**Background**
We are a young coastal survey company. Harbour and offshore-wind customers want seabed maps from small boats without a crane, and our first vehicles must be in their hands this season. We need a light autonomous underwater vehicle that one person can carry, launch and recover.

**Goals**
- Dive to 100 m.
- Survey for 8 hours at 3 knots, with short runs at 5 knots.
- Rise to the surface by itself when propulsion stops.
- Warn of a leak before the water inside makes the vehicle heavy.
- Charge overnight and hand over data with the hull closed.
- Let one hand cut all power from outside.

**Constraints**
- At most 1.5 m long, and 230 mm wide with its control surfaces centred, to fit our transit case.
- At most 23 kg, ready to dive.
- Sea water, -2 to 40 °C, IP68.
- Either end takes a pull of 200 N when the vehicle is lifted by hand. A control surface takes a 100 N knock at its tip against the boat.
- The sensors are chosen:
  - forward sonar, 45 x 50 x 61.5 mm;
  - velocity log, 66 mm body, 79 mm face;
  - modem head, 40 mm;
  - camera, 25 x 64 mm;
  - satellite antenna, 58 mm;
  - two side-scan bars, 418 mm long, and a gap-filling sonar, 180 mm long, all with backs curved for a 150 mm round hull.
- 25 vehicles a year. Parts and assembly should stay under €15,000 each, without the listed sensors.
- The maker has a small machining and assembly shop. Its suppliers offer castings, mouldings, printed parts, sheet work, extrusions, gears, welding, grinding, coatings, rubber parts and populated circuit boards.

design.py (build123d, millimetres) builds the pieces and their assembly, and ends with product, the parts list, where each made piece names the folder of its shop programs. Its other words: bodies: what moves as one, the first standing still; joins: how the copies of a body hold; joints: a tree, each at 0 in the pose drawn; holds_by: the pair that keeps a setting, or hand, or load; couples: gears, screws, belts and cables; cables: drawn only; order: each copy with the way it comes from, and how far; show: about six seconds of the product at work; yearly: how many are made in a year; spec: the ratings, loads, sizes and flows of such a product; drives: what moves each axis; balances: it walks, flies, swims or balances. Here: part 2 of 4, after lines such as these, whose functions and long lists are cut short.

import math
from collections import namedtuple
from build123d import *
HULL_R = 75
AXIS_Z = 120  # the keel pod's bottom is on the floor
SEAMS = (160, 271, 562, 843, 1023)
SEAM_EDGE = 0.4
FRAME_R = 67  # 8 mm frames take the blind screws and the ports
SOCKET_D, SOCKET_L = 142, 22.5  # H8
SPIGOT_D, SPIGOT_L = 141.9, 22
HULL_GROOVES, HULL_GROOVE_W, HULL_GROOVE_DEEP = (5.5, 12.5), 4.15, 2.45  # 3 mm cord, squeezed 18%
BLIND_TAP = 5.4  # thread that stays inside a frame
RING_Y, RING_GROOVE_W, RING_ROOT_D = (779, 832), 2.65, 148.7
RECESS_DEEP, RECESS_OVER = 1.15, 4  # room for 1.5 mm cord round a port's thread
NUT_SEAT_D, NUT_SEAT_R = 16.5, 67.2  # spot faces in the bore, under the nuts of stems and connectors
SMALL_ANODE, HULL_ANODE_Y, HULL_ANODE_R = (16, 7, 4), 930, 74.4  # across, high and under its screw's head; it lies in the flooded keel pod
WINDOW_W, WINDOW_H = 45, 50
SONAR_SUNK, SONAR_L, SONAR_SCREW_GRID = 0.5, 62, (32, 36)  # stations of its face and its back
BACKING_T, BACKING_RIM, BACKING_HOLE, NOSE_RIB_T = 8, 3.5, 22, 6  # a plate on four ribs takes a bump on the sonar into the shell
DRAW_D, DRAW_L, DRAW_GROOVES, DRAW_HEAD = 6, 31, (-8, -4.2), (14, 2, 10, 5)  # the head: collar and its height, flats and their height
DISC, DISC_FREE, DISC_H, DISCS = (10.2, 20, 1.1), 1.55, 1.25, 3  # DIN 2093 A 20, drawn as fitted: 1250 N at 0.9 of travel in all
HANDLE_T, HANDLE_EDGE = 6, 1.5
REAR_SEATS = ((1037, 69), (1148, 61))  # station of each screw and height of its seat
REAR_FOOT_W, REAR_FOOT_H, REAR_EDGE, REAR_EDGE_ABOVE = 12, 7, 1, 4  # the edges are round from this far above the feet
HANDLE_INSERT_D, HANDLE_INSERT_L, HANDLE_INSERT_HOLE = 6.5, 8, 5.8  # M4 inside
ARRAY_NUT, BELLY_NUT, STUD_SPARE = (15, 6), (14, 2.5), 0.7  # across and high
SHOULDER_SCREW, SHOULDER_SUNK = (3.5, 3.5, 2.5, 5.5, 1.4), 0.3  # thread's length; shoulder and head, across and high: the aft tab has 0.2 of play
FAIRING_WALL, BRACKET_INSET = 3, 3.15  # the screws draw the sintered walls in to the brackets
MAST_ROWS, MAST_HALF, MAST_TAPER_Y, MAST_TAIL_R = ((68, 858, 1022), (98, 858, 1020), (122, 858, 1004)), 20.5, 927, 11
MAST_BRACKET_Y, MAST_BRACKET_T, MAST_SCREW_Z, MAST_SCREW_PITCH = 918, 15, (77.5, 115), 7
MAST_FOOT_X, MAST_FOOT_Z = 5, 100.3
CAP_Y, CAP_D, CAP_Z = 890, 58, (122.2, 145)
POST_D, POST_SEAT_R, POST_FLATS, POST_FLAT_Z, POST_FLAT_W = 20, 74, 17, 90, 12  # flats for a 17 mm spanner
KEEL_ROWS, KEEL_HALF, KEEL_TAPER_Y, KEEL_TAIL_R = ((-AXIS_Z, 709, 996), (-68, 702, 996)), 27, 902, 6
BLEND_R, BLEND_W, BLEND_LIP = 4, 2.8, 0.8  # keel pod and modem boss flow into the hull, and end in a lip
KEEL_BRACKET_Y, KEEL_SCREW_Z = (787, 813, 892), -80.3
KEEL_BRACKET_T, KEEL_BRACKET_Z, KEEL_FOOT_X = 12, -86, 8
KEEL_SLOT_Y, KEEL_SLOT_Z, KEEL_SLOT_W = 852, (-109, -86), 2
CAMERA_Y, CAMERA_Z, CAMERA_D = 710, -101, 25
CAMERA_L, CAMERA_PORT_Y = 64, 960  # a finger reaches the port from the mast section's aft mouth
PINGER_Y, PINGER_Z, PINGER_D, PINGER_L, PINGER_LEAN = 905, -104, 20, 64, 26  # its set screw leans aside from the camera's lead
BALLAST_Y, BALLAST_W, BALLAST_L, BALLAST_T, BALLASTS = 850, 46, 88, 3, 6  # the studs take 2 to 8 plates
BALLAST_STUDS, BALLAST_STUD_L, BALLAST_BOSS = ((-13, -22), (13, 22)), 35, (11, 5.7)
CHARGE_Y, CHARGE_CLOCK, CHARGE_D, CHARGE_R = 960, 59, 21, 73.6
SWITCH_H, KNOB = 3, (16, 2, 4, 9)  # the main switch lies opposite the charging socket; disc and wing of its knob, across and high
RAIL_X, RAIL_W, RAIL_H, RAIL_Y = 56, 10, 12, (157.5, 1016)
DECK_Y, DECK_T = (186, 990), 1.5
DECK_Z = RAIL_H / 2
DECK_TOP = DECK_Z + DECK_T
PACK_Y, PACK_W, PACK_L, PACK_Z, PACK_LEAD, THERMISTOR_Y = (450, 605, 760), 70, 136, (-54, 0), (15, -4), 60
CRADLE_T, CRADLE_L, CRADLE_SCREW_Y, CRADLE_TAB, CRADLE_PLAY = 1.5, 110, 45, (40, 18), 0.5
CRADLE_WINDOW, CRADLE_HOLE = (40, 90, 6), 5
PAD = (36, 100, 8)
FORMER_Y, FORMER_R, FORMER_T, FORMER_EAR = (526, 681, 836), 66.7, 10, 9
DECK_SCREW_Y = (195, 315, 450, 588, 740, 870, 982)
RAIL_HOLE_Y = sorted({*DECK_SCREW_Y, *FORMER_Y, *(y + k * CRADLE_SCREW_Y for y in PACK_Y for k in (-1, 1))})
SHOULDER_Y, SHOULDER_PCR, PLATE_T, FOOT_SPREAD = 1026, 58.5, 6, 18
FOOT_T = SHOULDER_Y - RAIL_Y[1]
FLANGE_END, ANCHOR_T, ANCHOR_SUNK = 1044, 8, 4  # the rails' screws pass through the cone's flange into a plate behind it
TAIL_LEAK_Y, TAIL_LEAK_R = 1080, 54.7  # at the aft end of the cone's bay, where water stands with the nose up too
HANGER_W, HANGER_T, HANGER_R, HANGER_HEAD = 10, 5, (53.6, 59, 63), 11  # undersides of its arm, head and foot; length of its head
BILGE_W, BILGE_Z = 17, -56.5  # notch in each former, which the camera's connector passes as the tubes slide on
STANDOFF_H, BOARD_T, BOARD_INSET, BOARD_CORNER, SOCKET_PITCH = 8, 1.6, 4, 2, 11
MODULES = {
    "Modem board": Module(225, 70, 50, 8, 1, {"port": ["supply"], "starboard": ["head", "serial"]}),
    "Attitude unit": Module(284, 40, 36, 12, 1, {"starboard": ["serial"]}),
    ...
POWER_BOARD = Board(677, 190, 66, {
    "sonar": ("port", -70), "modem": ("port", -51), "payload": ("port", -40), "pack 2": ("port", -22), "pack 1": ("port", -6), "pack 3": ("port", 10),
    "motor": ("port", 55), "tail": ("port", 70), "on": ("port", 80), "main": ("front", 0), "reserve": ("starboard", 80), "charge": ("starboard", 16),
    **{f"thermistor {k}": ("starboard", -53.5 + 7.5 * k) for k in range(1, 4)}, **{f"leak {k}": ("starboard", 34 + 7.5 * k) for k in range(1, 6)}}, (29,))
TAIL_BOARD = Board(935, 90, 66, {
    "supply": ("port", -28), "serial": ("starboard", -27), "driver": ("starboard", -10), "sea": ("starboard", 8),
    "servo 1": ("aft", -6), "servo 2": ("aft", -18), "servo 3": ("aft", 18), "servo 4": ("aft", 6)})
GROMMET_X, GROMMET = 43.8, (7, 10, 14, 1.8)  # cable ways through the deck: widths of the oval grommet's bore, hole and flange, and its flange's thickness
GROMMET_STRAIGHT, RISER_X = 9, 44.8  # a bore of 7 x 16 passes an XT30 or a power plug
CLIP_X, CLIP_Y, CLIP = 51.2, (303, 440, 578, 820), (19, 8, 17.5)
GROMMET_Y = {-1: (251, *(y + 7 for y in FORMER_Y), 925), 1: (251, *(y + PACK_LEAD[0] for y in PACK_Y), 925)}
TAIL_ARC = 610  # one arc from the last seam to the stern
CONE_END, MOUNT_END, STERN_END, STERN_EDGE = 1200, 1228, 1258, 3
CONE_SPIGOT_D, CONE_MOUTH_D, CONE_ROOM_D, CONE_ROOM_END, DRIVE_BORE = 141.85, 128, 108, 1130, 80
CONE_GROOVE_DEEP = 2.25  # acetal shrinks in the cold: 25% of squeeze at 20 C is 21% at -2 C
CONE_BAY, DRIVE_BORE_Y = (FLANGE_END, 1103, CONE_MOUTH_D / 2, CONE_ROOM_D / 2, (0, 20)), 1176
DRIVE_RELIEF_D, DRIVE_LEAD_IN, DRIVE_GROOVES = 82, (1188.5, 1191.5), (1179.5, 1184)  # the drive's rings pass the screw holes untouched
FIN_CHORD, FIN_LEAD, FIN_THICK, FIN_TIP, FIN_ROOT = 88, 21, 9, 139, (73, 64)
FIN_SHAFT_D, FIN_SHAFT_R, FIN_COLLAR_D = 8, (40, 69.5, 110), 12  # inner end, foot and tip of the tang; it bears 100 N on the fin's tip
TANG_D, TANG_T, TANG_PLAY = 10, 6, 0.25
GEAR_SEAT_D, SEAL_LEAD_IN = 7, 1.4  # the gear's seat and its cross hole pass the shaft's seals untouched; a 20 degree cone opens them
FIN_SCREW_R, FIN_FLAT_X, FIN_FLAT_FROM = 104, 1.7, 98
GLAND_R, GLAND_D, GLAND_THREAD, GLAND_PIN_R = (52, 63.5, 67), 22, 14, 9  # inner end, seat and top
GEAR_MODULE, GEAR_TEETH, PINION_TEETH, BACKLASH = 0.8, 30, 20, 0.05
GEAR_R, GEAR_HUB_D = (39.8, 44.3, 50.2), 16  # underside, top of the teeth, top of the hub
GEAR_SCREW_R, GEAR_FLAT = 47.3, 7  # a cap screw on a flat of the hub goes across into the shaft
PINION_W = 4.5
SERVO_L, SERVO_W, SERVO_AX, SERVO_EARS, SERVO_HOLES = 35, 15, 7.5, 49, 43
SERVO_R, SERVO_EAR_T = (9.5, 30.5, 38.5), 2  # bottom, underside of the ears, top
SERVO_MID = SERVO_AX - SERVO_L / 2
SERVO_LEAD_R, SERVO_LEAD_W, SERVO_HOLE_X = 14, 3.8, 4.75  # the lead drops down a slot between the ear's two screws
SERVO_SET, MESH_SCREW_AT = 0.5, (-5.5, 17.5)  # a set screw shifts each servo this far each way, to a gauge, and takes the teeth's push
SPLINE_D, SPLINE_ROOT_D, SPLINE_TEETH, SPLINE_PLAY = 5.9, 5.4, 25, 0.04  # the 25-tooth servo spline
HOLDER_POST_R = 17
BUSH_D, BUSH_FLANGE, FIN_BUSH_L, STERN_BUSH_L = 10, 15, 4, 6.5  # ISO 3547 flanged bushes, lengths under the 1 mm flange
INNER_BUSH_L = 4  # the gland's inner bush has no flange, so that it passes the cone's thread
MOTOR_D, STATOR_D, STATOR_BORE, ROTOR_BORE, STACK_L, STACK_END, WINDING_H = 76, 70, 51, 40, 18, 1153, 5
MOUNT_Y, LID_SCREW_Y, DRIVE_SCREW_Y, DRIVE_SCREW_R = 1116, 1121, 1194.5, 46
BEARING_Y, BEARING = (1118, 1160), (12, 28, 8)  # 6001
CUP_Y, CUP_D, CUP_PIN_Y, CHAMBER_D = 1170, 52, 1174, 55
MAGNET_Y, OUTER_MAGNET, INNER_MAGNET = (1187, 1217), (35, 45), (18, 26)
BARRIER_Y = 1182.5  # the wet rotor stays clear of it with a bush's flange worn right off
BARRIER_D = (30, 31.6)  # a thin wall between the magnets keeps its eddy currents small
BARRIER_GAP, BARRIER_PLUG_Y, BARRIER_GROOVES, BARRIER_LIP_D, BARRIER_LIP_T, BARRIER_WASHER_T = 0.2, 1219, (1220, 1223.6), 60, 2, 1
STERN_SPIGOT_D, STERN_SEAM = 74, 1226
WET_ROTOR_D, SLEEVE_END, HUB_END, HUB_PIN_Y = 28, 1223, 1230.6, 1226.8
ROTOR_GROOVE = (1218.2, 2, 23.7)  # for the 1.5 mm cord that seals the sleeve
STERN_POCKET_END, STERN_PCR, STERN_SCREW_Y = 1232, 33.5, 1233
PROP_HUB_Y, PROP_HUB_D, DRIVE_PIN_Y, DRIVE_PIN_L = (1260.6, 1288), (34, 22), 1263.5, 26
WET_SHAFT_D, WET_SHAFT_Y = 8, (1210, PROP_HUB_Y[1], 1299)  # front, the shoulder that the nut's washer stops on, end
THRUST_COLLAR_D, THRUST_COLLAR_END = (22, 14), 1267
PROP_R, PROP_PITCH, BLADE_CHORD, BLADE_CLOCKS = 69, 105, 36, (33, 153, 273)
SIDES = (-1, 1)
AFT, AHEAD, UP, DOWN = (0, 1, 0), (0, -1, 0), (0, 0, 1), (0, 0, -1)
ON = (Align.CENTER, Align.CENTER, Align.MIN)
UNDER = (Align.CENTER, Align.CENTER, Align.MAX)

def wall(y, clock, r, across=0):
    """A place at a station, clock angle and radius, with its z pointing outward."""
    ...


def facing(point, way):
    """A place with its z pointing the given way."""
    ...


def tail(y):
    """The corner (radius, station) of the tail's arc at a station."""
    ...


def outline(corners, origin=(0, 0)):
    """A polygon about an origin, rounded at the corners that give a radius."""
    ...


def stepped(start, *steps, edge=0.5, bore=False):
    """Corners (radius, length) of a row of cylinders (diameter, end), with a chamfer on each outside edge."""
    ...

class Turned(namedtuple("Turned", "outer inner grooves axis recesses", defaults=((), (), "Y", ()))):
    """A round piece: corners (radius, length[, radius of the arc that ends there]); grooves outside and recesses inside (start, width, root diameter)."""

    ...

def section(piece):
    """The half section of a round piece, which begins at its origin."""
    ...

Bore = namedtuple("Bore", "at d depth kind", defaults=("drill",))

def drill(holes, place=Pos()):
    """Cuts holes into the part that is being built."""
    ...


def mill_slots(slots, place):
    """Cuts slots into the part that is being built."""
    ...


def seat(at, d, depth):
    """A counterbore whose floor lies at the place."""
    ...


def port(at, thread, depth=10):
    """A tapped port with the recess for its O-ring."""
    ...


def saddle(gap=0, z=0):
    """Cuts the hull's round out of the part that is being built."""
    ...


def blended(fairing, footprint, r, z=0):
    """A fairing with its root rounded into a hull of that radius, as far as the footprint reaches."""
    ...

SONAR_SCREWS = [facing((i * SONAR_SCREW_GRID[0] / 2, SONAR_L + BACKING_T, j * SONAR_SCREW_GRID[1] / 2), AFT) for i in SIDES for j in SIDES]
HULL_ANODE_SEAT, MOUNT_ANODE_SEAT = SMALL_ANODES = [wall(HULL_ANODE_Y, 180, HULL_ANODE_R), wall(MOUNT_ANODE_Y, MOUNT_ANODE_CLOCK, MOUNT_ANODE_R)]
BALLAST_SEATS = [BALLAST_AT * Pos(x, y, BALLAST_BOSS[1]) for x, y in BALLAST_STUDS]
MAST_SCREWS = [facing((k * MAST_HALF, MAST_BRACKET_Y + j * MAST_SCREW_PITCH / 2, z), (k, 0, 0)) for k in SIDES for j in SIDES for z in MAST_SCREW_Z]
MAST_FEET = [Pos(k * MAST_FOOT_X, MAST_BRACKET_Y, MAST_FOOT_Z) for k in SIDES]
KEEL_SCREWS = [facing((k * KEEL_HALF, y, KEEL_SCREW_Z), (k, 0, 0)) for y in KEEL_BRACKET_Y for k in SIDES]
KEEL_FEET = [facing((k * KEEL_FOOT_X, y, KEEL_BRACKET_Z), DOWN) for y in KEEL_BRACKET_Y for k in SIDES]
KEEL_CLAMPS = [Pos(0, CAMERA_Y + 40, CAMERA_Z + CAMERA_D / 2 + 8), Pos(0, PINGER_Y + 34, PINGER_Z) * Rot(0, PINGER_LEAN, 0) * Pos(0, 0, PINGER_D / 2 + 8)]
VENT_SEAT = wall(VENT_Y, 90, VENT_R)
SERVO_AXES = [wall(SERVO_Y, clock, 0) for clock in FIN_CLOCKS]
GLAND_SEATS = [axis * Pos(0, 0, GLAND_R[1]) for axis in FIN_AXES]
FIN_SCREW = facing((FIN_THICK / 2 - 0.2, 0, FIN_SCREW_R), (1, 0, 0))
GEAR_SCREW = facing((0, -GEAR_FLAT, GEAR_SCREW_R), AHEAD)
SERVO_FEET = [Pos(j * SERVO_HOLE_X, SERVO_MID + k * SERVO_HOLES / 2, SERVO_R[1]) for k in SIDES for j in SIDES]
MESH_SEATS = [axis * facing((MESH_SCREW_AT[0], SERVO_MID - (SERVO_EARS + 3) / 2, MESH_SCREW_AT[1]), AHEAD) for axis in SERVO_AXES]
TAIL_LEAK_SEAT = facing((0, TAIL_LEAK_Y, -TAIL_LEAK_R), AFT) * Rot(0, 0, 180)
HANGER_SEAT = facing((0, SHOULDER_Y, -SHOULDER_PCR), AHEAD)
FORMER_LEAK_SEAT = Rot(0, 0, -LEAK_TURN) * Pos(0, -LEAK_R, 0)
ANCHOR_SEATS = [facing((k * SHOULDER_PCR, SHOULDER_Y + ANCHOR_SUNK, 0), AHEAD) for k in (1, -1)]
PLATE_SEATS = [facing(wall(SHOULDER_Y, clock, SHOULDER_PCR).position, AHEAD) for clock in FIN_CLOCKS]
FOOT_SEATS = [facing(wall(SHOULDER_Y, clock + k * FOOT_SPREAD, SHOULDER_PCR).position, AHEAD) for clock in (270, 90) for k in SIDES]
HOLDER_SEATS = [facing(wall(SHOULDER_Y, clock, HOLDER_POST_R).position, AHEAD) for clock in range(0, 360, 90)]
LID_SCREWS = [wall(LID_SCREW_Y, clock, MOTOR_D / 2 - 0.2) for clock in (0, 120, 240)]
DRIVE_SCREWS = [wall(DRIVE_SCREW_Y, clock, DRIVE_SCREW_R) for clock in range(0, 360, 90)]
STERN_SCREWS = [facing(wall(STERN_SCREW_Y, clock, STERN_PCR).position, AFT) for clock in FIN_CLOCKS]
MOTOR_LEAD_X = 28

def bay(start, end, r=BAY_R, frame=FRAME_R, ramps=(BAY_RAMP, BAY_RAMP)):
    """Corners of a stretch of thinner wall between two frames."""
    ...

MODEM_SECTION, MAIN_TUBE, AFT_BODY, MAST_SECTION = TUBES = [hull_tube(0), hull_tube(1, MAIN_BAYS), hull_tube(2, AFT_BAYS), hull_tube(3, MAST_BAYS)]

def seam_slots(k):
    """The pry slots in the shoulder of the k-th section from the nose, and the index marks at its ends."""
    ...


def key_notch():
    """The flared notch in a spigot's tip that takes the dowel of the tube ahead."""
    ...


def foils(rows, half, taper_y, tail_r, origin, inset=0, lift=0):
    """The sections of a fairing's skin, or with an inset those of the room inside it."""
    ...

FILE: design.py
MAST_POST = Turned(
    stepped(FRAME_R - 0.5, (12, POST_SEAT_R), (POST_D, CAP_Z[0]), edge=0.7),
    stepped(FRAME_R - 0.5, (0, CAP_Z[0] - RECESS_DEEP), (12 + RECESS_OVER, CAP_Z[0]), edge=0, bore=True), [(POST_SEAT_R - 2.7, 1.5, 10.6)], "Z")
MAST_POST_HOLES = [Bore(Pos(0, 0, CAP_Z[0]), 12, 11, "tap"), Bore(Pos(0, 0, CAP_Z[0]), 6, 57)]


def make_mast_post():
    with BuildPart() as post:
        revolve(section(MAST_POST), Axis.Z)
        with Locations(*((k * (POST_FLATS + POST_D) / 2, 0, POST_FLAT_Z - MAST_POST.origin) for k in SIDES)):
            Box(POST_D, POST_D, POST_FLAT_W, mode=Mode.SUBTRACT)
        drill(MAST_POST_HOLES, MAST_POST.place)
    return post.part


MAST_BRACKET_TOP = MAST_ROWS[-1][0] - FAIRING_WALL - 0.3
MAST_BRACKET_AT = Pos(0, MAST_BRACKET_Y, MAST_BRACKET_TOP)
MAST_BRACKET_HOLES = [*(hole for at in MAST_FEET for hole in (seat(at, 6, MAST_BRACKET_TOP - MAST_FOOT_Z), Bore(at, 3.4, 27))),
                      *(Bore(at * Pos(0, 0, -BRACKET_INSET), 2.5, 8, "tap") for at in MAST_SCREWS)]


def make_mast_bracket():
    with BuildPart() as bracket:
        Box(2 * (MAST_HALF - BRACKET_INSET), MAST_BRACKET_T, 50, align=UNDER)
        saddle(z=-MAST_BRACKET_TOP)
        drill(MAST_BRACKET_HOLES, MAST_BRACKET_AT)
    return bracket.part


def make_keel_pod():
    shape = KEEL_ROWS, KEEL_HALF, KEEL_TAPER_Y, KEEL_TAIL_R, CAMERA_Y
    sleeves = ((CAMERA_Y, CAMERA_Z, CAMERA_D, CAMERA_L, 8), (PINGER_Y, PINGER_Z, PINGER_D, PINGER_L, 20))
    body = blended(loft(foils(*shape)), foils(*shape, -BLEND_W, -AXIS_Z)[-1], HULL_R + 0.2 + BLEND_LIP)
    with BuildPart() as pod:
        add(body)
        fillet(pod.faces().sort_by(Axis.Z)[0].edges(), 1.5)
        loft(foils(*shape, FAIRING_WALL, FAIRING_WALL), mode=Mode.SUBTRACT)
        for (y, z, d, length, bare), clamp in zip(sleeves, KEEL_CLAMPS):  # sleeves for camera and pinger
            with BuildSketch(Plane.XZ.offset(CAMERA_Y - y - bare)):
                with Locations((0, z)):
                    Circle(d / 2 + 2.5)
                    Rectangle(12, AXIS_Z + z - 1, align=(Align.CENTER, Align.MAX))
            extrude(amount=bare - length - 2)
            with Locations(Pos(0, -CAMERA_Y, 0) * clamp):
                Cylinder(4.5, 10, align=UNDER)
            floor = facing((0, y + length, z), AHEAD)
            drill([seat(floor, d + 0.5, length + 6), Bore(floor, 12, 3, "face"), Bore(clamp, 4, 9, "face")], Pos(0, CAMERA_Y, 0))
        with Locations(*(Pos(0, -CAMERA_Y, 0) * at for at in BALLAST_SEATS)):  # bosses for the ballast's studs
            Cylinder(BALLAST_BOSS[0] / 2, BALLAST_BOSS[1] + 1, align=UNDER)
        drill([Bore(at, 6, 7.3, "face") for at in BALLAST_SEATS], Pos(0, CAMERA_Y, 0))
        saddle(0.2)
        with Locations(*(facing((0, y - CAMERA_Y, 0), AFT) for y in RING_Y)):  # the black rings pass under the pod's edge
            Cylinder(HULL_R + 1.8, 3.2, mode=Mode.SUBTRACT)
        with BuildSketch(Plane.YZ):  # flood slots
            with Locations((KEEL_SLOT_Y - CAMERA_Y, sum(KEEL_SLOT_Z) / 2)):
                SlotOverall(KEEL_SLOT_Z[1] - KEEL_SLOT_Z[0], KEEL_SLOT_W, rotation=90)
        extrude(amount=KEEL_HALF + 1, both=True, mode=Mode.SUBTRACT)
        drill([Bore(at, 3.1, 4) for at in KEEL_SCREWS], Pos(0, CAMERA_Y, 0))
    return pod.part


def make_keel_weight():
    with BuildPart() as weight:
        with BuildSketch():
            RectangleRounded(BALLAST_W, BALLAST_L, 3)
            with Locations(*BALLAST_STUDS):
                Circle(BALLAST_BOSS[0] / 2 + 0.4, mode=Mode.SUBTRACT)
        extrude(amount=BALLAST_T)
    return weight.part


KEEL_BRACKETS = [Pos(0, y, KEEL_BRACKET_Z) for y in KEEL_BRACKET_Y]
KEEL_BRACKET_HOLES = [*(Bore(at, 3.4, 13) for at in KEEL_FEET[:2]), *(Bore(at * Pos(0, 0, -BRACKET_INSET), 2.5, 8, "tap") for at in KEEL_SCREWS[:2])]


def make_keel_bracket():
    with BuildPart() as bracket:
        Box(2 * (KEEL_HALF - BRACKET_INSET), KEEL_BRACKET_T, 20, align=ON)
        saddle(z=-KEEL_BRACKET_Z)
        drill(KEEL_BRACKET_HOLES, KEEL_BRACKETS[0])
    return bracket.part


# ================================================================ chassis
RAIL_AT = Pos(0, RAIL_Y[0], 0)
RAIL_HOLES = [*(Bore(facing((0, y, 0), way), DRAW_D, deep, "tap") for y, way, deep in zip(RAIL_Y, (AHEAD, AFT), (22, 16))),
              *(Bore(Pos(0, y, DECK_Z), 4, RAIL_H + 1.5, "tap") for y in RAIL_HOLE_Y)]


def make_rail():
    with BuildPart() as rail:
        Box(RAIL_W, RAIL_Y[1] - RAIL_Y[0], RAIL_H, align=(Align.CENTER, Align.MIN, Align.CENTER))
        drill(RAIL_HOLES, RAIL_AT)
    return rail.part


RAIL_FOOT_HOLES = [Bore(facing((RAIL_X, 0, 0), DOWN), 6.6, FOOT_T + 1, "sink"),
                   *(Bore(facing((at.position.X, at.position.Z, 0), DOWN), 4.5, FOOT_T + 1) for at in FOOT_SEATS[:2])]


def foot_plate():
    with BuildSketch() as plate:
        Circle(CONE_MOUTH_D / 2 - 0.3)
        with Locations((RAIL_X + 6, 0)):
            Rectangle(30, 50, mode=Mode.INTERSECT)
        fillet(plate.vertices().filter_by(lambda v: abs(v.Y) > 1), 2)
    return plate.sketch


def make_rail_foot():
    with BuildPart() as foot:
        extrude(foot_plate(), FOOT_T)
        drill(RAIL_FOOT_HOLES)
    return foot.part


RAIL_ANCHOR_HOLES = [Bore(Pos(at.position.X, at.position.Z, ANCHOR_T), d, ANCHOR_T + 1.5, "tap") for d, seats in ((4, FOOT_SEATS[:2]), (3, ANCHOR_SEATS[:1])) for at in seats]


def make_rail_anchor():
    with BuildPart() as anchor:
        extrude(foot_plate(), ANCHOR_T)
        drill(RAIL_ANCHOR_HOLES)
    return anchor.part


def mounts(board):
    """The screw holes of a board, about its middle."""
    end = board.length / 2 - BOARD_INSET
    return [(k * (board.width / 2 - BOARD_INSET), y) for k in SIDES for y in (-end, *getattr(board, "props", ()), end)]


def board_place(board):
    """The middle of a board's underside, on top of its standoffs."""
    if getattr(board, "side", 1) > 0:
        return Pos(0, board.y, DECK_Z + STANDOFF_H)
    return Pos(0, board.y, DECK_TOP - STANDOFF_H) * Rot(0, 180, 0)


BOARD_SEATS = [board_place(board) * Pos(x, y, 0) for board in (*MODULES.values(), POWER_BOARD, TAIL_BOARD) for x, y in mounts(board)]


def make_deck():
    with BuildPart() as deck:
        with BuildSketch():
            RectangleRounded(2 * RAIL_X + RAIL_W, DECK_Y[1] - DECK_Y[0], 3, align=(Align.CENTER, Align.MIN))
            with Locations((0, -DECK_Y[0])):
                with Locations(*((k * RAIL_X, y) for k in SIDES for y in DECK_SCREW_Y)):
                    Circle(2.25, mode=Mode.SUBTRACT)
                with Locations(*((at.position.X, at.position.Y) for at in BOARD_SEATS)):
                    Circle(2.1, mode=Mode.SUBTRACT)
                with Locations(*((k * GROMMET_X, y) for k in SIDES for y in GROMMET_Y[k])):  # cable ways
                    SlotCenterToCenter(GROMMET_STRAIGHT, GROMMET[1], rotation=90, mode=Mode.SUBTRACT)
        extrude(amount=DECK_T)
    return deck.part


def make_cradle():
    t, r, edge = CRADLE_T, CRADLE_T, RAIL_X + RAIL_W / 2
    x, y, top = PACK_W / 2 + CRADLE_PLAY, PACK_L / 2 + CRADLE_PLAY, -DECK_Z - PACK_Z[0]
    hat = [(x, 0, r), (x, top, r + t), (edge, top), (edge, top - t), (x + t, top - t, r), (x + t, -t, r + t)]
    tabs = [(y, 0, r), (y, CRADLE_TAB[1]), (y + t, CRADLE_TAB[1]), (y + t, -t, r + t)]
    with BuildPart() as cradle:
        extrude(Plane.XZ * outline(hat + [(-c[0], *c[1:]) for c in hat[::-1]]), CRADLE_L / 2, both=True)
        extrude(Plane.YZ * outline(tabs + [(-c[0], *c[1:]) for c in tabs[::-1]]), CRADLE_TAB[0] / 2, both=True)
        with BuildSketch():
            RectangleRounded(*CRADLE_WINDOW)
            with GridLocations(2 * RAIL_X, 2 * CRADLE_SCREW_Y, 2, 2):
                Circle(CRADLE_HOLE / 2)
        extrude(amount=top + 1, both=True, mode=Mode.SUBTRACT)
    return cradle.part


def make_battery_pad():
    with BuildPart() as pad:
        with BuildSketch():
            RectangleRounded(*PAD[:2], 3)
        extrude(amount=PAD[2])
    return pad.part


FORMER_HOLES = [*(Bore(facing((k * RAIL_X, -DECK_Z, FORMER_T / 2), AFT), 4.5, FORMER_EAR + 1) for k in SIDES), Bore(FORMER_LEAK_SEAT * Pos(0, 0, FORMER_T), 3, FORMER_T + 1, "tap")]


def former_plate():
    with BuildSketch() as plate:
        Circle(FORMER_R)
        with Locations((0, -DECK_Z)):
            Rectangle(2 * HULL_R, HULL_R + DECK_Z, align=(Align.CENTER, Align.MIN), mode=Mode.SUBTRACT)
            RectangleRounded(78, 90, 25, mode=Mode.SUBTRACT)
        with Locations(*((k * (RAIL_X + 10), -DECK_Z - FORMER_EAR - 30) for k in SIDES)):  # room for the screws
            RectangleRounded(32, 60, 1.5, mode=Mode.SUBTRACT)
        with Locations((0, BILGE_Z)):
            RectangleRounded(BILGE_W, 20, 3, align=(Align.CENTER, Align.MAX), mode=Mode.SUBTRACT)
    return plate.sketch


def make_former():
    with BuildPart() as former:
        extrude(former_plate(), FORMER_T)
        drill(FORMER_HOLES)
    return former.part


def bare_board(board):
    with BuildSketch() as sketch:
        RectangleRounded(board.width, board.length, BOARD_CORNER)
        with Locations(*mounts(board)):
            Circle(1.6, mode=Mode.SUBTRACT)
    return sketch.sketch


def make_power_board():
    with BuildPart() as board:
        extrude(bare_board(POWER_BOARD), BOARD_T)
    return board.part


def make_tail_board():
    with BuildPart() as board:
        extrude(bare_board(TAIL_BOARD), BOARD_T)
    return board.part


# ================================================================ tail cone and fin drives
CONE_Y = SEAMS[-1] - SPIGOT_L

TAIL_CONE = Turned(
    [(CONE_SPIGOT_D / 2 - 0.6, CONE_Y), (CONE_SPIGOT_D / 2, CONE_Y + 1.5), (CONE_SPIGOT_D / 2, SEAMS[-1]), (HULL_R - SEAM_EDGE, SEAMS[-1]),
     (HULL_R, SEAMS[-1] + SEAM_EDGE), (*tail(CONE_END), TAIL_ARC)],
    [*stepped(CONE_Y, (CONE_MOUTH_D, SHOULDER_Y), (CONE_ROOM_D, CONE_ROOM_END), bore=True)[:-2],
     *bay(*CONE_BAY), (CONE_ROOM_D / 2, CONE_ROOM_END), (DRIVE_BORE / 2, DRIVE_BORE_Y), (DRIVE_BORE / 2, DRIVE_LEAD_IN[0]),
     (DRIVE_RELIEF_D / 2, DRIVE_LEAD_IN[1]), (DRIVE_RELIEF_D / 2, CONE_END - 1), (DRIVE_RELIEF_D / 2 + 0.6, CONE_END)],
    [(CONE_Y + y, HULL_GROOVE_W, SOCKET_D - 2 * CONE_GROOVE_DEEP) for y in HULL_GROOVES])
REAR_MORTISE_W = REAR_FOOT_W + 0.4
REAR_MORTISES = ((1031, 1053.5, REAR_SEATS[0][1]), (1124, 1154, REAR_SEATS[1][1]))  # from, to and height of the floor
TAIL_CONE_HOLES = [
    *(Bore(at, 4, 12, "tap") for at in PLATE_SEATS), Bore(HANGER_SEAT, 3, 10.5, "tap"),
    *(Bore(at, 4.5, FLANGE_END - SHOULDER_Y + 1) for at in FOOT_SEATS),
    *(hole for at in ANCHOR_SEATS for hole in (seat(at, 6, ANCHOR_SUNK), Bore(at, 3.6, FLANGE_END - at.position.Y + 1))),
    *(hole for at in GLAND_SEATS for hole in (seat(at, GLAND_D + 1, 7), *port(at, GLAND_THREAD, 12))),
    *(hole for at in DRIVE_SCREWS for hole in (seat(at, 6, 5.5), Bore(at, 3.4, 7))),
    *(Bore(Pos(0, y, z), HANDLE_INSERT_HOLE, HANDLE_INSERT_L + 1, "face") for y, z in REAR_SEATS),
    seat(VENT_SEAT, 6, 1.5), Bore(VENT_SEAT, 3, 7, "tap"), Bore(VENT_SEAT, 2.5, 13),
]


def make_tail_cone():
    with BuildPart() as cone:
        revolve(section(TAIL_CONE), Axis.Y)
        key_notch()
        for start, end, z in REAR_MORTISES:
            with BuildSketch(Plane.XY.offset(z)):
                with Locations((0, (start + end) / 2 - CONE_Y)):
                    RectangleRounded(REAR_MORTISE_W, end - start + HANDLE_T, HANDLE_T / 2)
            extrude(amount=10, mode=Mode.SUBTRACT)
        mill_slots(seam_slots(len(TUBES)), TAIL_CONE.place)
        drill(TAIL_CONE_HOLES, TAIL_CONE.place)
    return cone.part


def make_fin():
    def half(u):  # NACA four-digit thickness
        return 5 * FIN_THICK * (0.2969 * math.sqrt(u) - 0.126 * u - 0.3516 * u**2 + 0.2843 * u**3 - 0.1015 * u**4) + 0.45 * u**3

    side = [(half(u), u * FIN_CHORD - FIN_LEAD) for u in (1, 0.8, 0.6, 0.4, 0.25, 0.12, 0.04, 0.01)]
    other = [(-x, y) for x, y in side[::-1]]
    rake = math.degrees(math.atan((FIN_ROOT[0] - FIN_ROOT[1]) / FIN_CHORD))
    with BuildPart() as fin:
        with BuildSketch(Plane.XY.offset(-1)):
            with BuildLine():
                Spline(*side, (0, -FIN_LEAD), *other)
                Line(other[-1], side[0])
            make_face()
        extrude(amount=FIN_TIP - FIN_ROOT[1] + 1, dir=UP)
        with Locations(Pos(0, FIN_CHORD - FIN_LEAD, 0) * Rot(-rake, 0, 0)):  # the root follows the cone
            Box(20, 3 * FIN_CHORD, 20, align=UNDER, mode=Mode.SUBTRACT)
        for face, end in ((TANG_T / 2 + TANG_PLAY, FIN_FLAT_FROM), (FIN_FLAT_X, FIN_SHAFT_R[2])):  # socket for the tang; the screw draws its flat tight
            with BuildSketch():
                Circle(TANG_D / 2 + TANG_PLAY)
                with Locations((face, 0)):
                    Rectangle(face + TANG_T / 2 + TANG_PLAY, 2 * TANG_D, align=(Align.MAX, Align.CENTER), mode=Mode.INTERSECT)
            extrude(amount=end + 0.5 - FIN_ROOT[1], mode=Mode.SUBTRACT)
        drill([Bore(FIN_SCREW, 3.4, 3, "sink")], Pos(0, 0, FIN_ROOT[1]))
    return fin.part


FIN_JOURNAL_D, FIN_JOURNAL_R = FIN_SHAFT_D - 0.01, (GEAR_R[2] + SEAL_LEAD_IN, GLAND_R[2] + 1)  # h7, ground and polished to Ra 0.2
FIN_SHAFT = Turned([*stepped(FIN_SHAFT_R[0], (GEAR_SEAT_D - 0.02, GEAR_R[2]), edge=0.4)[:2], (GEAR_SEAT_D / 2 - 0.01, GEAR_R[2]), (FIN_JOURNAL_D / 2, FIN_JOURNAL_R[0]),
                    *stepped(FIN_JOURNAL_R[0], (FIN_JOURNAL_D, FIN_JOURNAL_R[1]), (FIN_COLLAR_D, FIN_SHAFT_R[1]), (TANG_D, FIN_SHAFT_R[2]), edge=0.4)[2:]], axis="Z")
TANG_FLATS = [*((k * TANG_T / 2, FIN_SHAFT_R[1]) for k in SIDES), (FIN_FLAT_X, FIN_FLAT_FROM)]
CROSS_MOUTHS = [facing((0, k * GEAR_SEAT_D / 2, GEAR_SCREW_R), (0, k, 0)) for k in SIDES]
FIN_SHAFT_HOLES = [Bore(facing((FIN_FLAT_X, 0, FIN_SCREW_R), (1, 0, 0)), 3, 6, "tap"), Bore(CROSS_MOUTHS[0], 3, GEAR_SEAT_D + 1, "tap"),
                   *(Bore(at, 3, 1, "chamfer") for at in CROSS_MOUTHS)]


def make_fin_shaft():
    with BuildPart() as shaft:
        revolve(section(FIN_SHAFT), Axis.Z)
        with Locations(*((x + math.copysign(TANG_D / 2, x), 0, start - FIN_SHAFT.origin) for x, start in TANG_FLATS)):
            Box(TANG_D, TANG_D, FIN_SHAFT_R[2], align=ON, mode=Mode.SUBTRACT)
        drill(FIN_SHAFT_HOLES, FIN_SHAFT.place)
    return shaft.part


SEAL_GROOVES = [(r, 2, FIN_SHAFT_D + 2.4) for r in (57, 60)]  # for two 8 x 1.5 rings on the shaft
FIN_GLAND = Turned(
    stepped(GLAND_R[0], (GLAND_THREAD, GLAND_R[1]), (GLAND_D, GLAND_R[2]), edge=0.7),
    stepped(GLAND_R[0], (BUSH_D, GLAND_R[0] + INNER_BUSH_L + 0.2), (FIN_SHAFT_D + 0.2, GLAND_R[2] - FIN_BUSH_L - 0.2), (BUSH_D, GLAND_R[2]), edge=0.3, bore=True),
    [(GLAND_R[1] - 2.7, 1.5, GLAND_THREAD - 1.4)], "Z", SEAL_GROOVES)
FIN_GLAND_HOLES = [Bore(Pos(k * GLAND_PIN_R, 0, GLAND_R[2]), 2, 1.6) for k in SIDES]


def make_fin_gland():
    with BuildPart() as gland:
        revolve(section(FIN_GLAND), Axis.Z)
        drill(FIN_GLAND_HOLES, FIN_GLAND.place)
    return gland.part


def polar(r, angle):
    return r * math.cos(angle), r * math.sin(angle)


def gear_outline(teeth):
    """Involute teeth of 20 degrees, one of them on +x."""
    pitch, pressure = GEAR_MODULE * teeth / 2, math.radians(20)
    base, tip, root = pitch * math.cos(pressure), pitch + GEAR_MODULE, pitch - 1.25 * GEAR_MODULE

    def half(r):
        roll = math.acos(base / r)
        return (math.pi * GEAR_MODULE / 2 - BACKLASH) / (2 * pitch) + math.tan(pressure) - pressure - math.tan(roll) + roll

    with BuildSketch() as sketch:
        with BuildLine():
            for tooth in range(teeth):
                mid, step = math.tau * tooth / teeth, math.tau / teeth
                for k in SIDES:
                    Line(polar(root, mid + k * half(base)), polar(base, mid + k * half(base)))
                    ThreePointArc(*(polar(r, mid + k * half(r)) for r in (base, pitch, tip)))
                RadiusArc(polar(tip, mid - half(tip)), polar(tip, mid + half(tip)), -tip)
                RadiusArc(polar(root, mid + half(base)), polar(root, mid + step - half(base)), -root)
        make_face()
    return sketch.sketch


def spline_corners(play=0):
    """The 25-tooth servo spline."""
    return [polar(((SPLINE_D, SPLINE_ROOT_D)[k % 2] + play) / 2, math.pi * k / SPLINE_TEETH) for k in range(2 * SPLINE_TEETH)]


GEAR_BLANK = Turned(stepped(GEAR_R[0], (GEAR_MODULE * (GEAR_TEETH + 2), GEAR_R[1]), (GEAR_HUB_D, GEAR_R[2]), edge=0), axis="Z")
GEAR_HOLES = [Bore(Pos(0, 0, GEAR_R[2]), GEAR_SEAT_D, 12, "ream"), Bore(GEAR_SCREW, 3.2, 5)]
PINION_BLANK = Turned(stepped(GEAR_R[0], (GEAR_MODULE * (PINION_TEETH + 2), GEAR_R[0] + PINION_W), edge=0), axis="Z")


def make_fin_gear():
    with BuildPart() as gear:
        extrude(gear_outline(GEAR_TEETH), GEAR_R[1] - GEAR_R[0], dir=UP)
        Cylinder(GEAR_HUB_D / 2, GEAR_R[2] - GEAR_R[0], align=ON)
        with Locations((0, -GEAR_FLAT - GEAR_HUB_D / 2, GEAR_R[1] - GEAR_R[0])):
            Box(GEAR_HUB_D, GEAR_HUB_D, GEAR_HUB_D, align=ON, mode=Mode.SUBTRACT)
        drill(GEAR_HOLES, GEAR_BLANK.place)
    return gear.part


def make_servo_pinion():
    with BuildPart() as pinion:
        extrude(gear_outline(PINION_TEETH), PINION_W, dir=UP)
        extrude(outline(spline_corners(SPLINE_PLAY)), PINION_W, mode=Mode.SUBTRACT)
    return pinion.part


def make_servo_holder():
    axes = [Pos(0, -SHOULDER_Y, 0) * axis for axis in SERVO_AXES]
    with BuildPart() as holder:
        with Locations(*(axis * Pos(0, SERVO_MID, 0) for axis in axes)):
            Box(SERVO_W + 5, SERVO_EARS + 3, SERVO_R[1], align=ON)
        with Locations(*(Pos(0, -SHOULDER_Y, 0) * at for at in HOLDER_SEATS)):
            Cylinder(5, 36, align=UNDER)
        with Locations(*(axis * Pos(0, SERVO_MID, SERVO_R[0] - 0.3) for axis in axes)):
            Box(SERVO_W + 0.5, SERVO_L + 2 * SERVO_SET, SERVO_R[1], align=ON, mode=Mode.SUBTRACT)
        with Locations(*(axis * Pos(0, SERVO_MID - SERVO_HOLES / 2, SERVO_LEAD_R - 3) for axis in axes)):  # open slots for the leads
            Box(SERVO_LEAD_W, 12, SERVO_R[1], align=ON, mode=Mode.SUBTRACT)
        drill([Bore(axis * at, 1.7, 8.2) for axis in axes for at in SERVO_FEET])
        drill([Bore(at, 4, 9.5, "face") for at in (*HOLDER_SEATS, *MESH_SEATS)], Pos(0, SHOULDER_Y, 0))
    return holder.part


def make_probe_hanger():
    """It reaches over the cone's flange, and holds the tail's leak probe down in the bay behind it."""
    (arm, head, foot), end = (-r for r in HANGER_R), TAIL_LEAK_Y - SHOULDER_Y
    side = [(-HANGER_T, foot), (0, foot), (0, arm), (end - HANGER_HEAD, arm, 2), (end - HANGER_HEAD, head, 2), (end, head), (end, arm + HANGER_T), (-HANGER_T, arm + HANGER_T, 3)]
    with BuildPart() as hanger:
        extrude(Plane.YZ * outline(side), HANGER_W / 2, both=True)
        drill([Bore(HANGER_SEAT * Pos(0, 0, HANGER_T), 3.6, HANGER_T + 1), Bore(TAIL_LEAK_SEAT, 4, 9.5, "face")], Pos(0, SHOULDER_Y, 0))
    return hanger.part


SERVO_PLATE_HOLES = [Bore(Pos(at.position.X, at.position.Z, PLATE_T), d, PLATE_T + 1) for d, seats in ((4.5, PLATE_SEATS), (3.4, HOLDER_SEATS)) for at in seats]


def servo_spider():
    with BuildSketch() as spider:
        for turn in (45, 135):
            Rectangle(2 * HULL_R, 15, rotation=turn)
        Circle(HOLDER_POST_R + 7)
        Circle(CONE_MOUTH_D / 2 - 0.2, mode=Mode.INTERSECT)
        Circle(10, mode=Mode.SUBTRACT)
    return spider.sketch


def make_servo_plate():
    with BuildPart() as plate:
        extrude(servo_spider(), PLATE_T)
        drill(SERVO_PLATE_HOLES)
    return plate.part


# ================================================================ propeller drive
MOTOR_MOUNT = Turned(
    [*stepped(MOUNT_Y, (MOTOR_D, CUP_PIN_Y + 3), (DRIVE_BORE - 0.2, DRIVE_LEAD_IN[1] - 0.5), (DRIVE_RELIEF_D - 0.3, CONE_END), edge=1)[:-2],
     (DRIVE_RELIEF_D / 2 - 0.15, CONE_END), tail(CONE_END), (*tail(STERN_SEAM), TAIL_ARC),
     (STERN_SPIGOT_D / 2, STERN_SEAM), *stepped(STERN_SEAM, (STERN_SPIGOT_D, MOUNT_END), edge=0.4)[2:]],
    [*stepped(MOUNT_Y, (STATOR_D + 0.05, STACK_END), (STATOR_D - 2.2, BEARING_Y[1]), (BEARING[1] + 0.02, BEARING_Y[1] + BEARING[2]), (24, CUP_Y),
              (CHAMBER_D, MOUNT_END), edge=0.4, bore=True)[:-2], (CHAMBER_D / 2, MOUNT_END - 2), (CHAMBER_D / 2 + 0.6, MOUNT_END)],
    [(y, 2.65, DRIVE_BORE - 3.1) for y in DRIVE_GROOVES], recesses=[(CONE_END, 12, 74), (CUP_Y + 1, 19, 68)])  # the recesses lighten the tail
MOTOR_MOUNT_HOLES = [
    *(Bore(at, 3.4, 4, "sink") for at in LID_SCREWS),
    *(Bore(at * Pos(0, 0, DRIVE_RELIEF_D / 2 - 0.15 - DRIVE_SCREW_R), 3, 8, "tap") for at in DRIVE_SCREWS),
    *(Bore(wall(CUP_PIN_Y, clock, MOTOR_D / 2), 5, 6) for clock in (90, 270)),  # the cup's pin is driven through these
    *(Bore(at * Pos(0, 0, MOUNT_END - STERN_SCREW_Y), 3, 8, "tap") for at in STERN_SCREWS),
]
MOUNT_ANODE_HOLES = [seat(MOUNT_ANODE_SEAT, SMALL_ANODE[0] + 1, 6.5), Bore(MOUNT_ANODE_SEAT, 3, BLIND_TAP, "blind")]


def make_motor_mount():
    with BuildPart() as mount:
        revolve(section(MOTOR_MOUNT), Axis.Y)
        drill(MOTOR_MOUNT_HOLES + MOUNT_ANODE_HOLES, MOTOR_MOUNT.place)
    return mount.part


WAVE_H, WAVE_FREE = 1.4, 1.8  # the wave washer is drawn at its free height, into the lid and the bearing
MOTOR_LID = Turned(
    stepped(MOUNT_Y - 2, (MOTOR_D, MOUNT_Y), (STATOR_D, BEARING_Y[0] + BEARING[2]), edge=0.4),
    stepped(MOUNT_Y - 2, (20, BEARING_Y[0] - WAVE_H), (BEARING[1], BEARING_Y[0] + BEARING[2]), edge=0.4, bore=True))
MOTOR_LID_HOLES = [*(Bore(at * Pos(0, 0, (STATOR_D - MOTOR_D) / 2 + 0.2), 3, 6.5, "tap") for at in LID_SCREWS),
                   *(Bore(facing((k * MOTOR_LEAD_X, MOTOR_LID.origin, 0), AHEAD), 9, 13) for k in SIDES)]


def make_motor_lid():
    with BuildPart() as lid:
        revolve(section(MOTOR_LID), Axis.Y)
        drill(MOTOR_LID_HOLES, MOTOR_LID.place)
    return lid.part


def cross_hole(y, d):
    """The hole for a 3 mm ISO 8752 spring pin through a diameter."""
    return Bore(wall(y, 90, d / 2), 3, d + 1)


JOURNAL_D = BEARING[0] + 0.01  # m5
MOTOR_SHAFT = Turned(stepped(
    BEARING_Y[0], (JOURNAL_D, BEARING_Y[0] + BEARING[2]), (16, STACK_END - STACK_L - 2), (ROTOR_BORE - 0.03, STACK_END + 2), (ROTOR_BORE + 4, STACK_END + 4),
    (16, BEARING_Y[1]), (JOURNAL_D, CUP_Y), (9.98, CUP_Y + 11), edge=0.4))
MOTOR_SHAFT_HOLES = [cross_hole(CUP_PIN_Y, 10)]


def make_motor_shaft():
    with BuildPart() as shaft:
        revolve(section(MOTOR_SHAFT), Axis.Y)
        drill(MOTOR_SHAFT_HOLES, MOTOR_SHAFT.place)
    return shaft.part


MAGNET_CUP = Turned(
    stepped(CUP_Y, (18, CUP_Y + 8), (CUP_D, MAGNET_Y[1] + 1), edge=0.4),
    stepped(CUP_Y, (0, BARRIER_Y - 1.5), (OUTER_MAGNET[1] - 4, MAGNET_Y[0]), (OUTER_MAGNET[1] + 0.06, MAGNET_Y[1] + 1), edge=0.4, bore=True))
MAGNET_CUP_HOLES = [Bore(facing((0, CUP_Y, 0), AHEAD), 10, 13, "ream"), cross_hole(CUP_PIN_Y, 18)]


def make_magnet_cup():
    with BuildPart() as cup:
        revolve(section(MAGNET_CUP), Axis.Y)
        drill(MAGNET_CUP_HOLES, MAGNET_CUP.place)
    return cup.part


BARRIER_END = MOUNT_END + BARRIER_WASHER_T + BARRIER_LIP_T
BARRIER = Turned(
    stepped(BARRIER_Y, (BARRIER_D[1], BARRIER_PLUG_Y), (CHAMBER_D - 2 * BARRIER_GAP, MOUNT_END + BARRIER_WASHER_T), (BARRIER_LIP_D, BARRIER_END), edge=0.3),
    stepped(BARRIER_Y, (0, BARRIER_Y + 2), (BARRIER_D[0], BARRIER_END), bore=True), [(y, 2.65, CHAMBER_D - 3.1) for y in BARRIER_GROOVES])


def make_barrier():
    with BuildPart() as barrier:
        revolve(section(BARRIER), Axis.Y)
    return barrier.part


def make_barrier_washer():
    with BuildPart() as washer:
        with BuildSketch():
            Circle(BARRIER_LIP_D / 2 - 0.1)
            Circle(CHAMBER_D / 2, mode=Mode.SUBTRACT)
        extrude(amount=BARRIER_WASHER_T)
    return washer.part


ROTOR_HUB = Turned(stepped(MAGNET_Y[0], (INNER_MAGNET[0] - 0.05, MAGNET_Y[1]), (INNER_MAGNET[1], SLEEVE_END), (16, HUB_END), edge=0.3), (), [ROTOR_GROOVE])
ROTOR_HUB_HOLES = [Bore(facing((0, HUB_END, 0), AFT), WET_SHAFT_D, HUB_END - WET_SHAFT_Y[0] + 0.5, "ream"), cross_hole(HUB_PIN_Y, 16)]


def make_rotor_hub():
    with BuildPart() as hub:
        revolve(section(ROTOR_HUB), Axis.Y)
        drill(ROTOR_HUB_HOLES, ROTOR_HUB.place)
    return hub.part


# The magnet is potted in its sleeve with epoxy, under vacuum, behind the hub's O-ring.
SLEEVE_BORE = INNER_MAGNET[1] + 0.06
ROTOR_SLEEVE = Turned(
    stepped(MAGNET_Y[0] - 1, (WET_ROTOR_D, SLEEVE_END), edge=0.3),
    [*stepped(MAGNET_Y[0] - 1, (0, MAGNET_Y[0]), (SLEEVE_BORE, SLEEVE_END - 1.2), edge=0, bore=True), (SLEEVE_BORE / 2 + 0.45, SLEEVE_END)])


def make_rotor_sleeve():
    with BuildPart() as sleeve:
        revolve(section(ROTOR_SLEEVE), Axis.Y)
    return sleeve.part


WET_SHAFT = Turned([*stepped(WET_SHAFT_Y[0], (WET_SHAFT_D - 0.04, WET_SHAFT_Y[1]), edge=0.3), (3, WET_SHAFT_Y[1]), *stepped(WET_SHAFT_Y[1], (6, WET_SHAFT_Y[2]))[2:]],
                   (), [(WET_SHAFT_Y[1], 2, 4.7)])
WET_SHAFT_HOLES = [cross_hole(y, WET_SHAFT_D) for y in (HUB_PIN_Y, DRIVE_PIN_Y)]


def make_wet_shaft():
    with BuildPart() as shaft:
        revolve(section(WET_SHAFT), Axis.Y)
        drill(WET_SHAFT_HOLES, WET_SHAFT.place)
    return shaft.part


# Ahead, this collar's polished face runs on the aft bush's flange; astern, the rotor hub's on the forward one's.
THRUST_COLLAR = Turned(stepped(STERN_END + 1, (THRUST_COLLAR_D[0], PROP_HUB_Y[0]), (THRUST_COLLAR_D[1], THRUST_COLLAR_END), edge=0.3))
THRUST_COLLAR_HOLES = [Bore(facing((0, THRUST_COLLAR.origin, 0), AHEAD), WET_SHAFT_D, 10, "ream"), cross_hole(DRIVE_PIN_Y, THRUST_COLLAR_D[1])]


def make_thrust_collar():
    with BuildPart() as collar:
        revolve(section(THRUST_COLLAR), Axis.Y)
        drill(THRUST_COLLAR_HOLES, THRUST_COLLAR.place)
    return collar.part


STERN_CAP = Turned(
    [tail(STERN_SEAM + 0.2), (*tail(STERN_END - STERN_EDGE), TAIL_ARC), (tail(STERN_END)[0] - STERN_EDGE, STERN_END, 5)],
    stepped(STERN_SEAM + 0.2, (STERN_SPIGOT_D + 0.1, MOUNT_END), (BARRIER_LIP_D + 0.1, BARRIER_END), (BARRIER_D[0], STERN_POCKET_END), (0, STERN_END), edge=0.3, bore=True))
STERN_CAP_HOLES = [Bore(facing((0, STERN_POCKET_END, 0), AHEAD), 10, STERN_END - STERN_POCKET_END + 1, "ream"),
                   *(Bore(facing((0, STERN_END, k * 11), AFT), 3, 27) for k in SIDES),  # water reaches the bushes through these
                   *(Bore(at, 3.4, 6) for at in STERN_SCREWS)]
SCALLOP_W = 6


def make_stern_cap():
    with BuildPart() as cap:
        revolve(section(STERN_CAP), Axis.Y)
        with BuildSketch(Plane.XZ.offset(STERN_CAP.origin - STERN_SCREW_Y)):  # scallops for the screws' heads
            with PolarLocations(STERN_PCR + 5, 4, 45):
                SlotCenterToCenter(10, SCALLOP_W)
        extrude(amount=STERN_SCREW_Y - STERN_END, mode=Mode.SUBTRACT)
        drill(STERN_CAP_HOLES, STERN_CAP.place)
    return cap.part


def blade_sections(place):
    """Sections of one paddle blade of constant pitch, from inside the hub to the tip."""
    widest, sections = 0.68 * PROP_R, []
    for r in (9, 18, 28, 38, 47, 55, 61, 65, 67.6, PROP_R):
        reach = PROP_R + 0.3 - widest if r > widest else widest - 2
        chord = BLADE_CHORD * math.sqrt(1 - ((r - widest) / reach) ** 2)
        with BuildSketch(place * Pos(0, 0, r) * Rot(0, 0, math.degrees(math.atan(PROP_PITCH / (math.tau * r))))) as sketch:
            with BuildLine():
                for k in SIDES:
                    ThreePointArc((-chord / 2, k * 0.5), (0, k * (3.4 - 2.6 * r / PROP_R)), (chord / 2, k * 0.5))
                    Line((k * chord / 2, -0.5), (k * chord / 2, 0.5))
            make_face()
        sections.append(sketch.sketch)
    return sections


def make_propeller():
    length, pin = PROP_HUB_Y[1] - PROP_HUB_Y[0], DRIVE_PIN_Y - PROP_HUB_Y[0]
    with BuildPart() as propeller:
        revolve(section(Turned([(PROP_HUB_D[0] / 2, 0), (PROP_HUB_D[1] / 2, length, 70)])), Axis.Y)
        for clock in BLADE_CLOCKS:
            loft(blade_sections(wall(length / 2 - 1, clock, 0)))
        Box(DRIVE_PIN_L + 0.6, 2 * (pin + 2), 3.4, mode=Mode.SUBTRACT)  # slot for the drive pin
        with Locations(facing((0, 0, 0), AFT)):
            Cylinder(WET_SHAFT_D / 2 + 0.15, length, align=ON, mode=Mode.SUBTRACT)
            Cylinder(THRUST_COLLAR_D[1] / 2 + 0.25, THRUST_COLLAR_END + 0.5 - PROP_HUB_Y[0], align=ON, mode=Mode.SUBTRACT)
    return propeller.part


# ================================================================ bought fasteners and seals
SCREW_HEADS = {  # diameter, height and key of each head
    "ISO4762": {3: (5.5, 3, 2.5), 4: (7, 4, 3)},
    "ISO7380": {2.5: (4.7, 1.4, 1.5), 3: (5.7, 1.65, 2), 4: (7.6, 2.2, 2.5)},
    "ISO10642": {3: (6.72, 1.86, 2), 6: (13.44, 3.72, 4)},
    "ISO4026": {3: (3, 0, 1.5), 5: (5, 0, 2.5)},
    "TAPPING": {2.2: (4.2, 1.8, 1.5)},
}


def make_screw(standard, d, length):
    head, high, key = SCREW_HEADS[standard][d]
    top = {"ISO10642": [(d / 2, -high), (head / 2, 0)], "ISO4026": [(d / 2, 0)],
           "ISO7380": [(d / 2, 0), (head / 2, 0), (head / 2, 0.15 * high), (0.65 * key, high, 0.6 * head)],
           }.get(standard, [(d / 2, 0), (head / 2, 0), (head / 2, 0.9 * high), (head / 2 - 0.1 * high, high)])
    with BuildPart() as screw:
        revolve(Pos(0, 0, -length) * section(Turned([(0.38 * d, -length), (d / 2, 0.12 * d - length), *top], axis="Z")), Axis.Z)
        with BuildSketch(Plane.XY.offset(top[-1][1])):
            RegularPolygon(key / 2, 6, major_radius=False)
        extrude(amount=-0.55 * key, mode=Mode.SUBTRACT)
    return screw.part


def make_round(start, *steps, bore=0, edge=0):
    """A row of cylinders (diameter, end) along z, with a bore."""
    with BuildPart() as piece:
        revolve(Pos(0, 0, start) * section(Turned(stepped(start, *steps, edge=edge), [(bore / 2, start), (bore / 2, steps[-1][1])], axis="Z")), Axis.Z)
    return piece.part


def make_o_ring(bore, cord):
    with BuildPart() as ring:
        Torus((bore + cord) / 2, cord / 2)
    return ring.part


def make_nut(d, flats, high, collar=0):
    with BuildPart() as nut:
        with BuildSketch():
            RegularPolygon(flats / 2, 6, major_radius=False)
        extrude(amount=high)
        Cylinder(0.45 * flats, high + collar, align=ON)
        Cylinder(d / 2, high + collar, align=ON, mode=Mode.SUBTRACT)
    return nut.part


def make_hex_screw(d, length, flats, high):
    with BuildPart() as screw:
        with BuildSketch():
            RegularPolygon(flats / 2, 6, major_radius=False)
        extrude(amount=high)
        Cylinder(d / 2, length, align=UNDER)
    return screw.part


def make_shoulder_screw():
    length, shoulder, grip, head, high = SHOULDER_SCREW
    with BuildPart() as screw:
        add(make_round(-length, (2.5, 0), (shoulder, grip), (head, grip + high)))
        chamfer([screw.edges().sort_by(Axis.Z)[k] for k in (0, -1)], 0.3)
        with BuildSketch(Plane.XY.offset(grip + high)):
            RegularPolygon(1, 6, major_radius=False)
        extrude(amount=-1.2, mode=Mode.SUBTRACT)
    return screw.part


def make_knurled_nut(d, outside, high):
    with BuildPart() as nut:
        add(make_round(0, (outside, high), bore=d, edge=0.4))
        with PolarLocations(outside / 2, 24):
            Cylinder(0.5, high, align=ON, mode=Mode.SUBTRACT)
    return nut.part


def make_disc_spring():
    bore, outside, thick = DISC
    with BuildPart() as disc:
        revolve(Plane.XZ * outline([(outside / 2, 0), (outside / 2, thick), (bore / 2, DISC_H), (bore / 2, DISC_H - thick)]), Axis.Z)
    return disc.part


def make_spring_pin(length):
    with BuildPart() as pin:
        add(make_round(-length / 2, (3, length / 2), bore=1.8, edge=0.3))
        Box(3, 0.36, length, align=(Align.MIN, Align.CENTER, Align.CENTER), mode=Mode.SUBTRACT)
    return pin.part


def make_grommet():
    bore, hole, flange, thick = GROMMET
    with BuildPart() as grommet:
        for z, high, width in ((-thick, thick, flange), (0, DECK_T, hole), (DECK_T, thick, flange)):
            with BuildSketch(Plane.XY.offset(z)):
                SlotCenterToCenter(GROMMET_STRAIGHT, width, rotation=90)
                SlotCenterToCenter(GROMMET_STRAIGHT, bore, rotation=90, mode=Mode.SUBTRACT)
            extrude(amount=high)
        fillet([edge for k in (0, -1) for edge in grommet.faces().sort_by(Axis.Z)[k].outer_wire().edges()], 0.4 * thick)
    return grommet.part


def make_cable_clip():
    width, length, high = CLIP
    with BuildPart() as clip:
        with BuildSketch(Plane.XZ):
            with Locations((0, high / 2)):
                RectangleRounded(width, high, 2)
                RectangleRounded(width - 2, high - 2, 1, mode=Mode.SUBTRACT)
        extrude(amount=length / 2, both=True)
    return clip.part


def make_bearing_ring(outer):
    """One ring of a deep-groove ball bearing."""
    bore, outside, width = BEARING
    with BuildPart() as ring:
        add(make_round(0, (outside, width), bore=17.7, edge=0.3) if outer else make_round(0, (17.1, width), bore=bore))
        with Locations((0, 0, width / 2)):  # the row of balls is one with the inner ring
            Torus(8.5, 1.52 if outer else 1.5, mode=Mode.SUBTRACT if outer else Mode.ADD)
    return ring.part


def make_wave_washer():
    def wave(r):
        return Edge.make_spline([(*polar(r, a), (WAVE_FREE - 0.3) / 2 * (1 + math.cos(3 * a))) for a in (math.tau * k / 36 for k in range(36))], periodic=True)

    with BuildPart() as washer:
        extrude(Face.make_surface_from_curves(wave(11.5), wave(13.8)), 0.3, dir=UP)
    return washer.part


# ================================================================ bought sensors and fittings
PORT_HEAD, PORT_STUD = 7, 10  # M10 x 1 fittings
CONNECTOR_HEX, CONNECTOR_TOP, CONNECTOR_STUD, CONNECTOR_NUT = 3, 6.5, 16.5, (14, 3)  # both its ends are threaded for a plug's locking sleeve
ELBOW, ELBOW_NOSE, ELBOW_BOOT = (10, 9.5), (6, 4), (6, 9, 5.5)  # right-angle plug: body and nose, across and high; boot across, long and up
ELBOW_NECK, LOCK_SLEEVE = (8, 1, 2.4), (13, -3.2, 2.2)  # across, from and to: the sleeve's lip turns in the plug's neck
SLEEVE_Z = FRAME_R - 1
CONNECTOR_ENDS = (Pos(0, 0, CONNECTOR_TOP), Pos(0, 0, -CONNECTOR_STUD) * Rot(0, 180, 0))  # wet and dry


def make_port_fitting(tip_d, head=PORT_HEAD, top=PORT_HEAD + 5, stud=PORT_STUD):
    with BuildPart() as fitting:
        with BuildSketch():
            RegularPolygon(7.5, 6, major_radius=False)
        extrude(amount=head)
        Cylinder(5, stud, align=UNDER)
        Cylinder(tip_d / 2, top, align=ON)
    return fitting.part


def elbow_nose(play=0):
    """The nose of a hull connector's plug, with the flat that keys it."""
    d, length = ELBOW_NOSE
    with BuildPart(mode=Mode.PRIVATE) as nose:
        Cylinder((d + play) / 2, length, align=UNDER)
        with Locations((-0.5, 0, 0)):
            Box(d + play, 2 * d, length, align=UNDER, mode=Mode.INTERSECT)
    return nose.part


def make_hull_connector():
    socket = elbow_nose(-0.04)
    with BuildPart() as connector:
        add(make_port_fitting(10, CONNECTOR_HEX, CONNECTOR_TOP, CONNECTOR_STUD))
        with Locations(*CONNECTOR_ENDS):
            add(socket, mode=Mode.SUBTRACT)
    return connector.part


def make_connector_plug():
    d, length, z = ELBOW_BOOT
    with BuildPart() as plug:
        add(make_round(0, (ELBOW[0] - 0.2, ELBOW_NECK[1]), (ELBOW_NECK[0], ELBOW_NECK[2]), ELBOW))
        fillet(plug.edges().sort_by(Axis.Z)[-1], 0.8)
        with Locations(facing((0, 0, z), AFT)):
            Cylinder(d / 2, length, align=ON)
        add(elbow_nose())
    return plug.part


def make_locking_sleeve():
    d, start, end = LOCK_SLEEVE
    with BuildPart() as sleeve:
        with Locations((0, 0, start)):
            add(make_knurled_nut(ELBOW_NECK[0] + 0.2, d, end - start))
            Cylinder(5, ELBOW_NECK[1] - start, align=ON, mode=Mode.SUBTRACT)
    return sleeve.part

def make_anode(d, high, grip, screw):
    with BuildPart() as anode:
        add(make_round(0, (d, high), edge=1))
        with Locations((0, 0, high)):
            CounterBoreHole(screw / 2 + 0.25, screw, high - grip)
    return anode.part


def make_main_switch():
    with BuildPart() as switch:
        add(make_round(-8, (12, 0), (CHARGE_D, SWITCH_H), edge=0.5))
        Cylinder(3.05, SWITCH_H, align=ON, mode=Mode.SUBTRACT)
    return switch.part


def make_switch_knob():
    d, disc, wing, high = KNOB
    with BuildPart() as knob:
        add(make_round(0, (6, SWITCH_H + 0.2), (d, SWITCH_H + disc)))
        with BuildSketch(Plane.XY.offset(SWITCH_H + disc)):
            SlotOverall(d - 1, wing, rotation=90)
        extrude(amount=high - disc)
        fillet(knob.faces().sort_by(Axis.Z)[-1].edges(), 1)
    return knob.part


def make_forward_sonar():
    with BuildPart() as sonar:
        with BuildSketch(Plane.XZ.offset(-SONAR_SUNK)):
            RectangleRounded(WINDOW_W, WINDOW_H, 1.5)
        extrude(amount=SONAR_SUNK - SONAR_L)
        drill([Bore(at * Pos(0, 0, -BACKING_T), 3, 10, "face") for at in SONAR_SCREWS])  # tapped bushes in its back
    return sonar.part


def stud_tip(nut):
    """The radius at which a sonar bar's stud ends, and its lead leaves."""
    return NUT_SEAT_R - nut[1] - STUD_SPARE
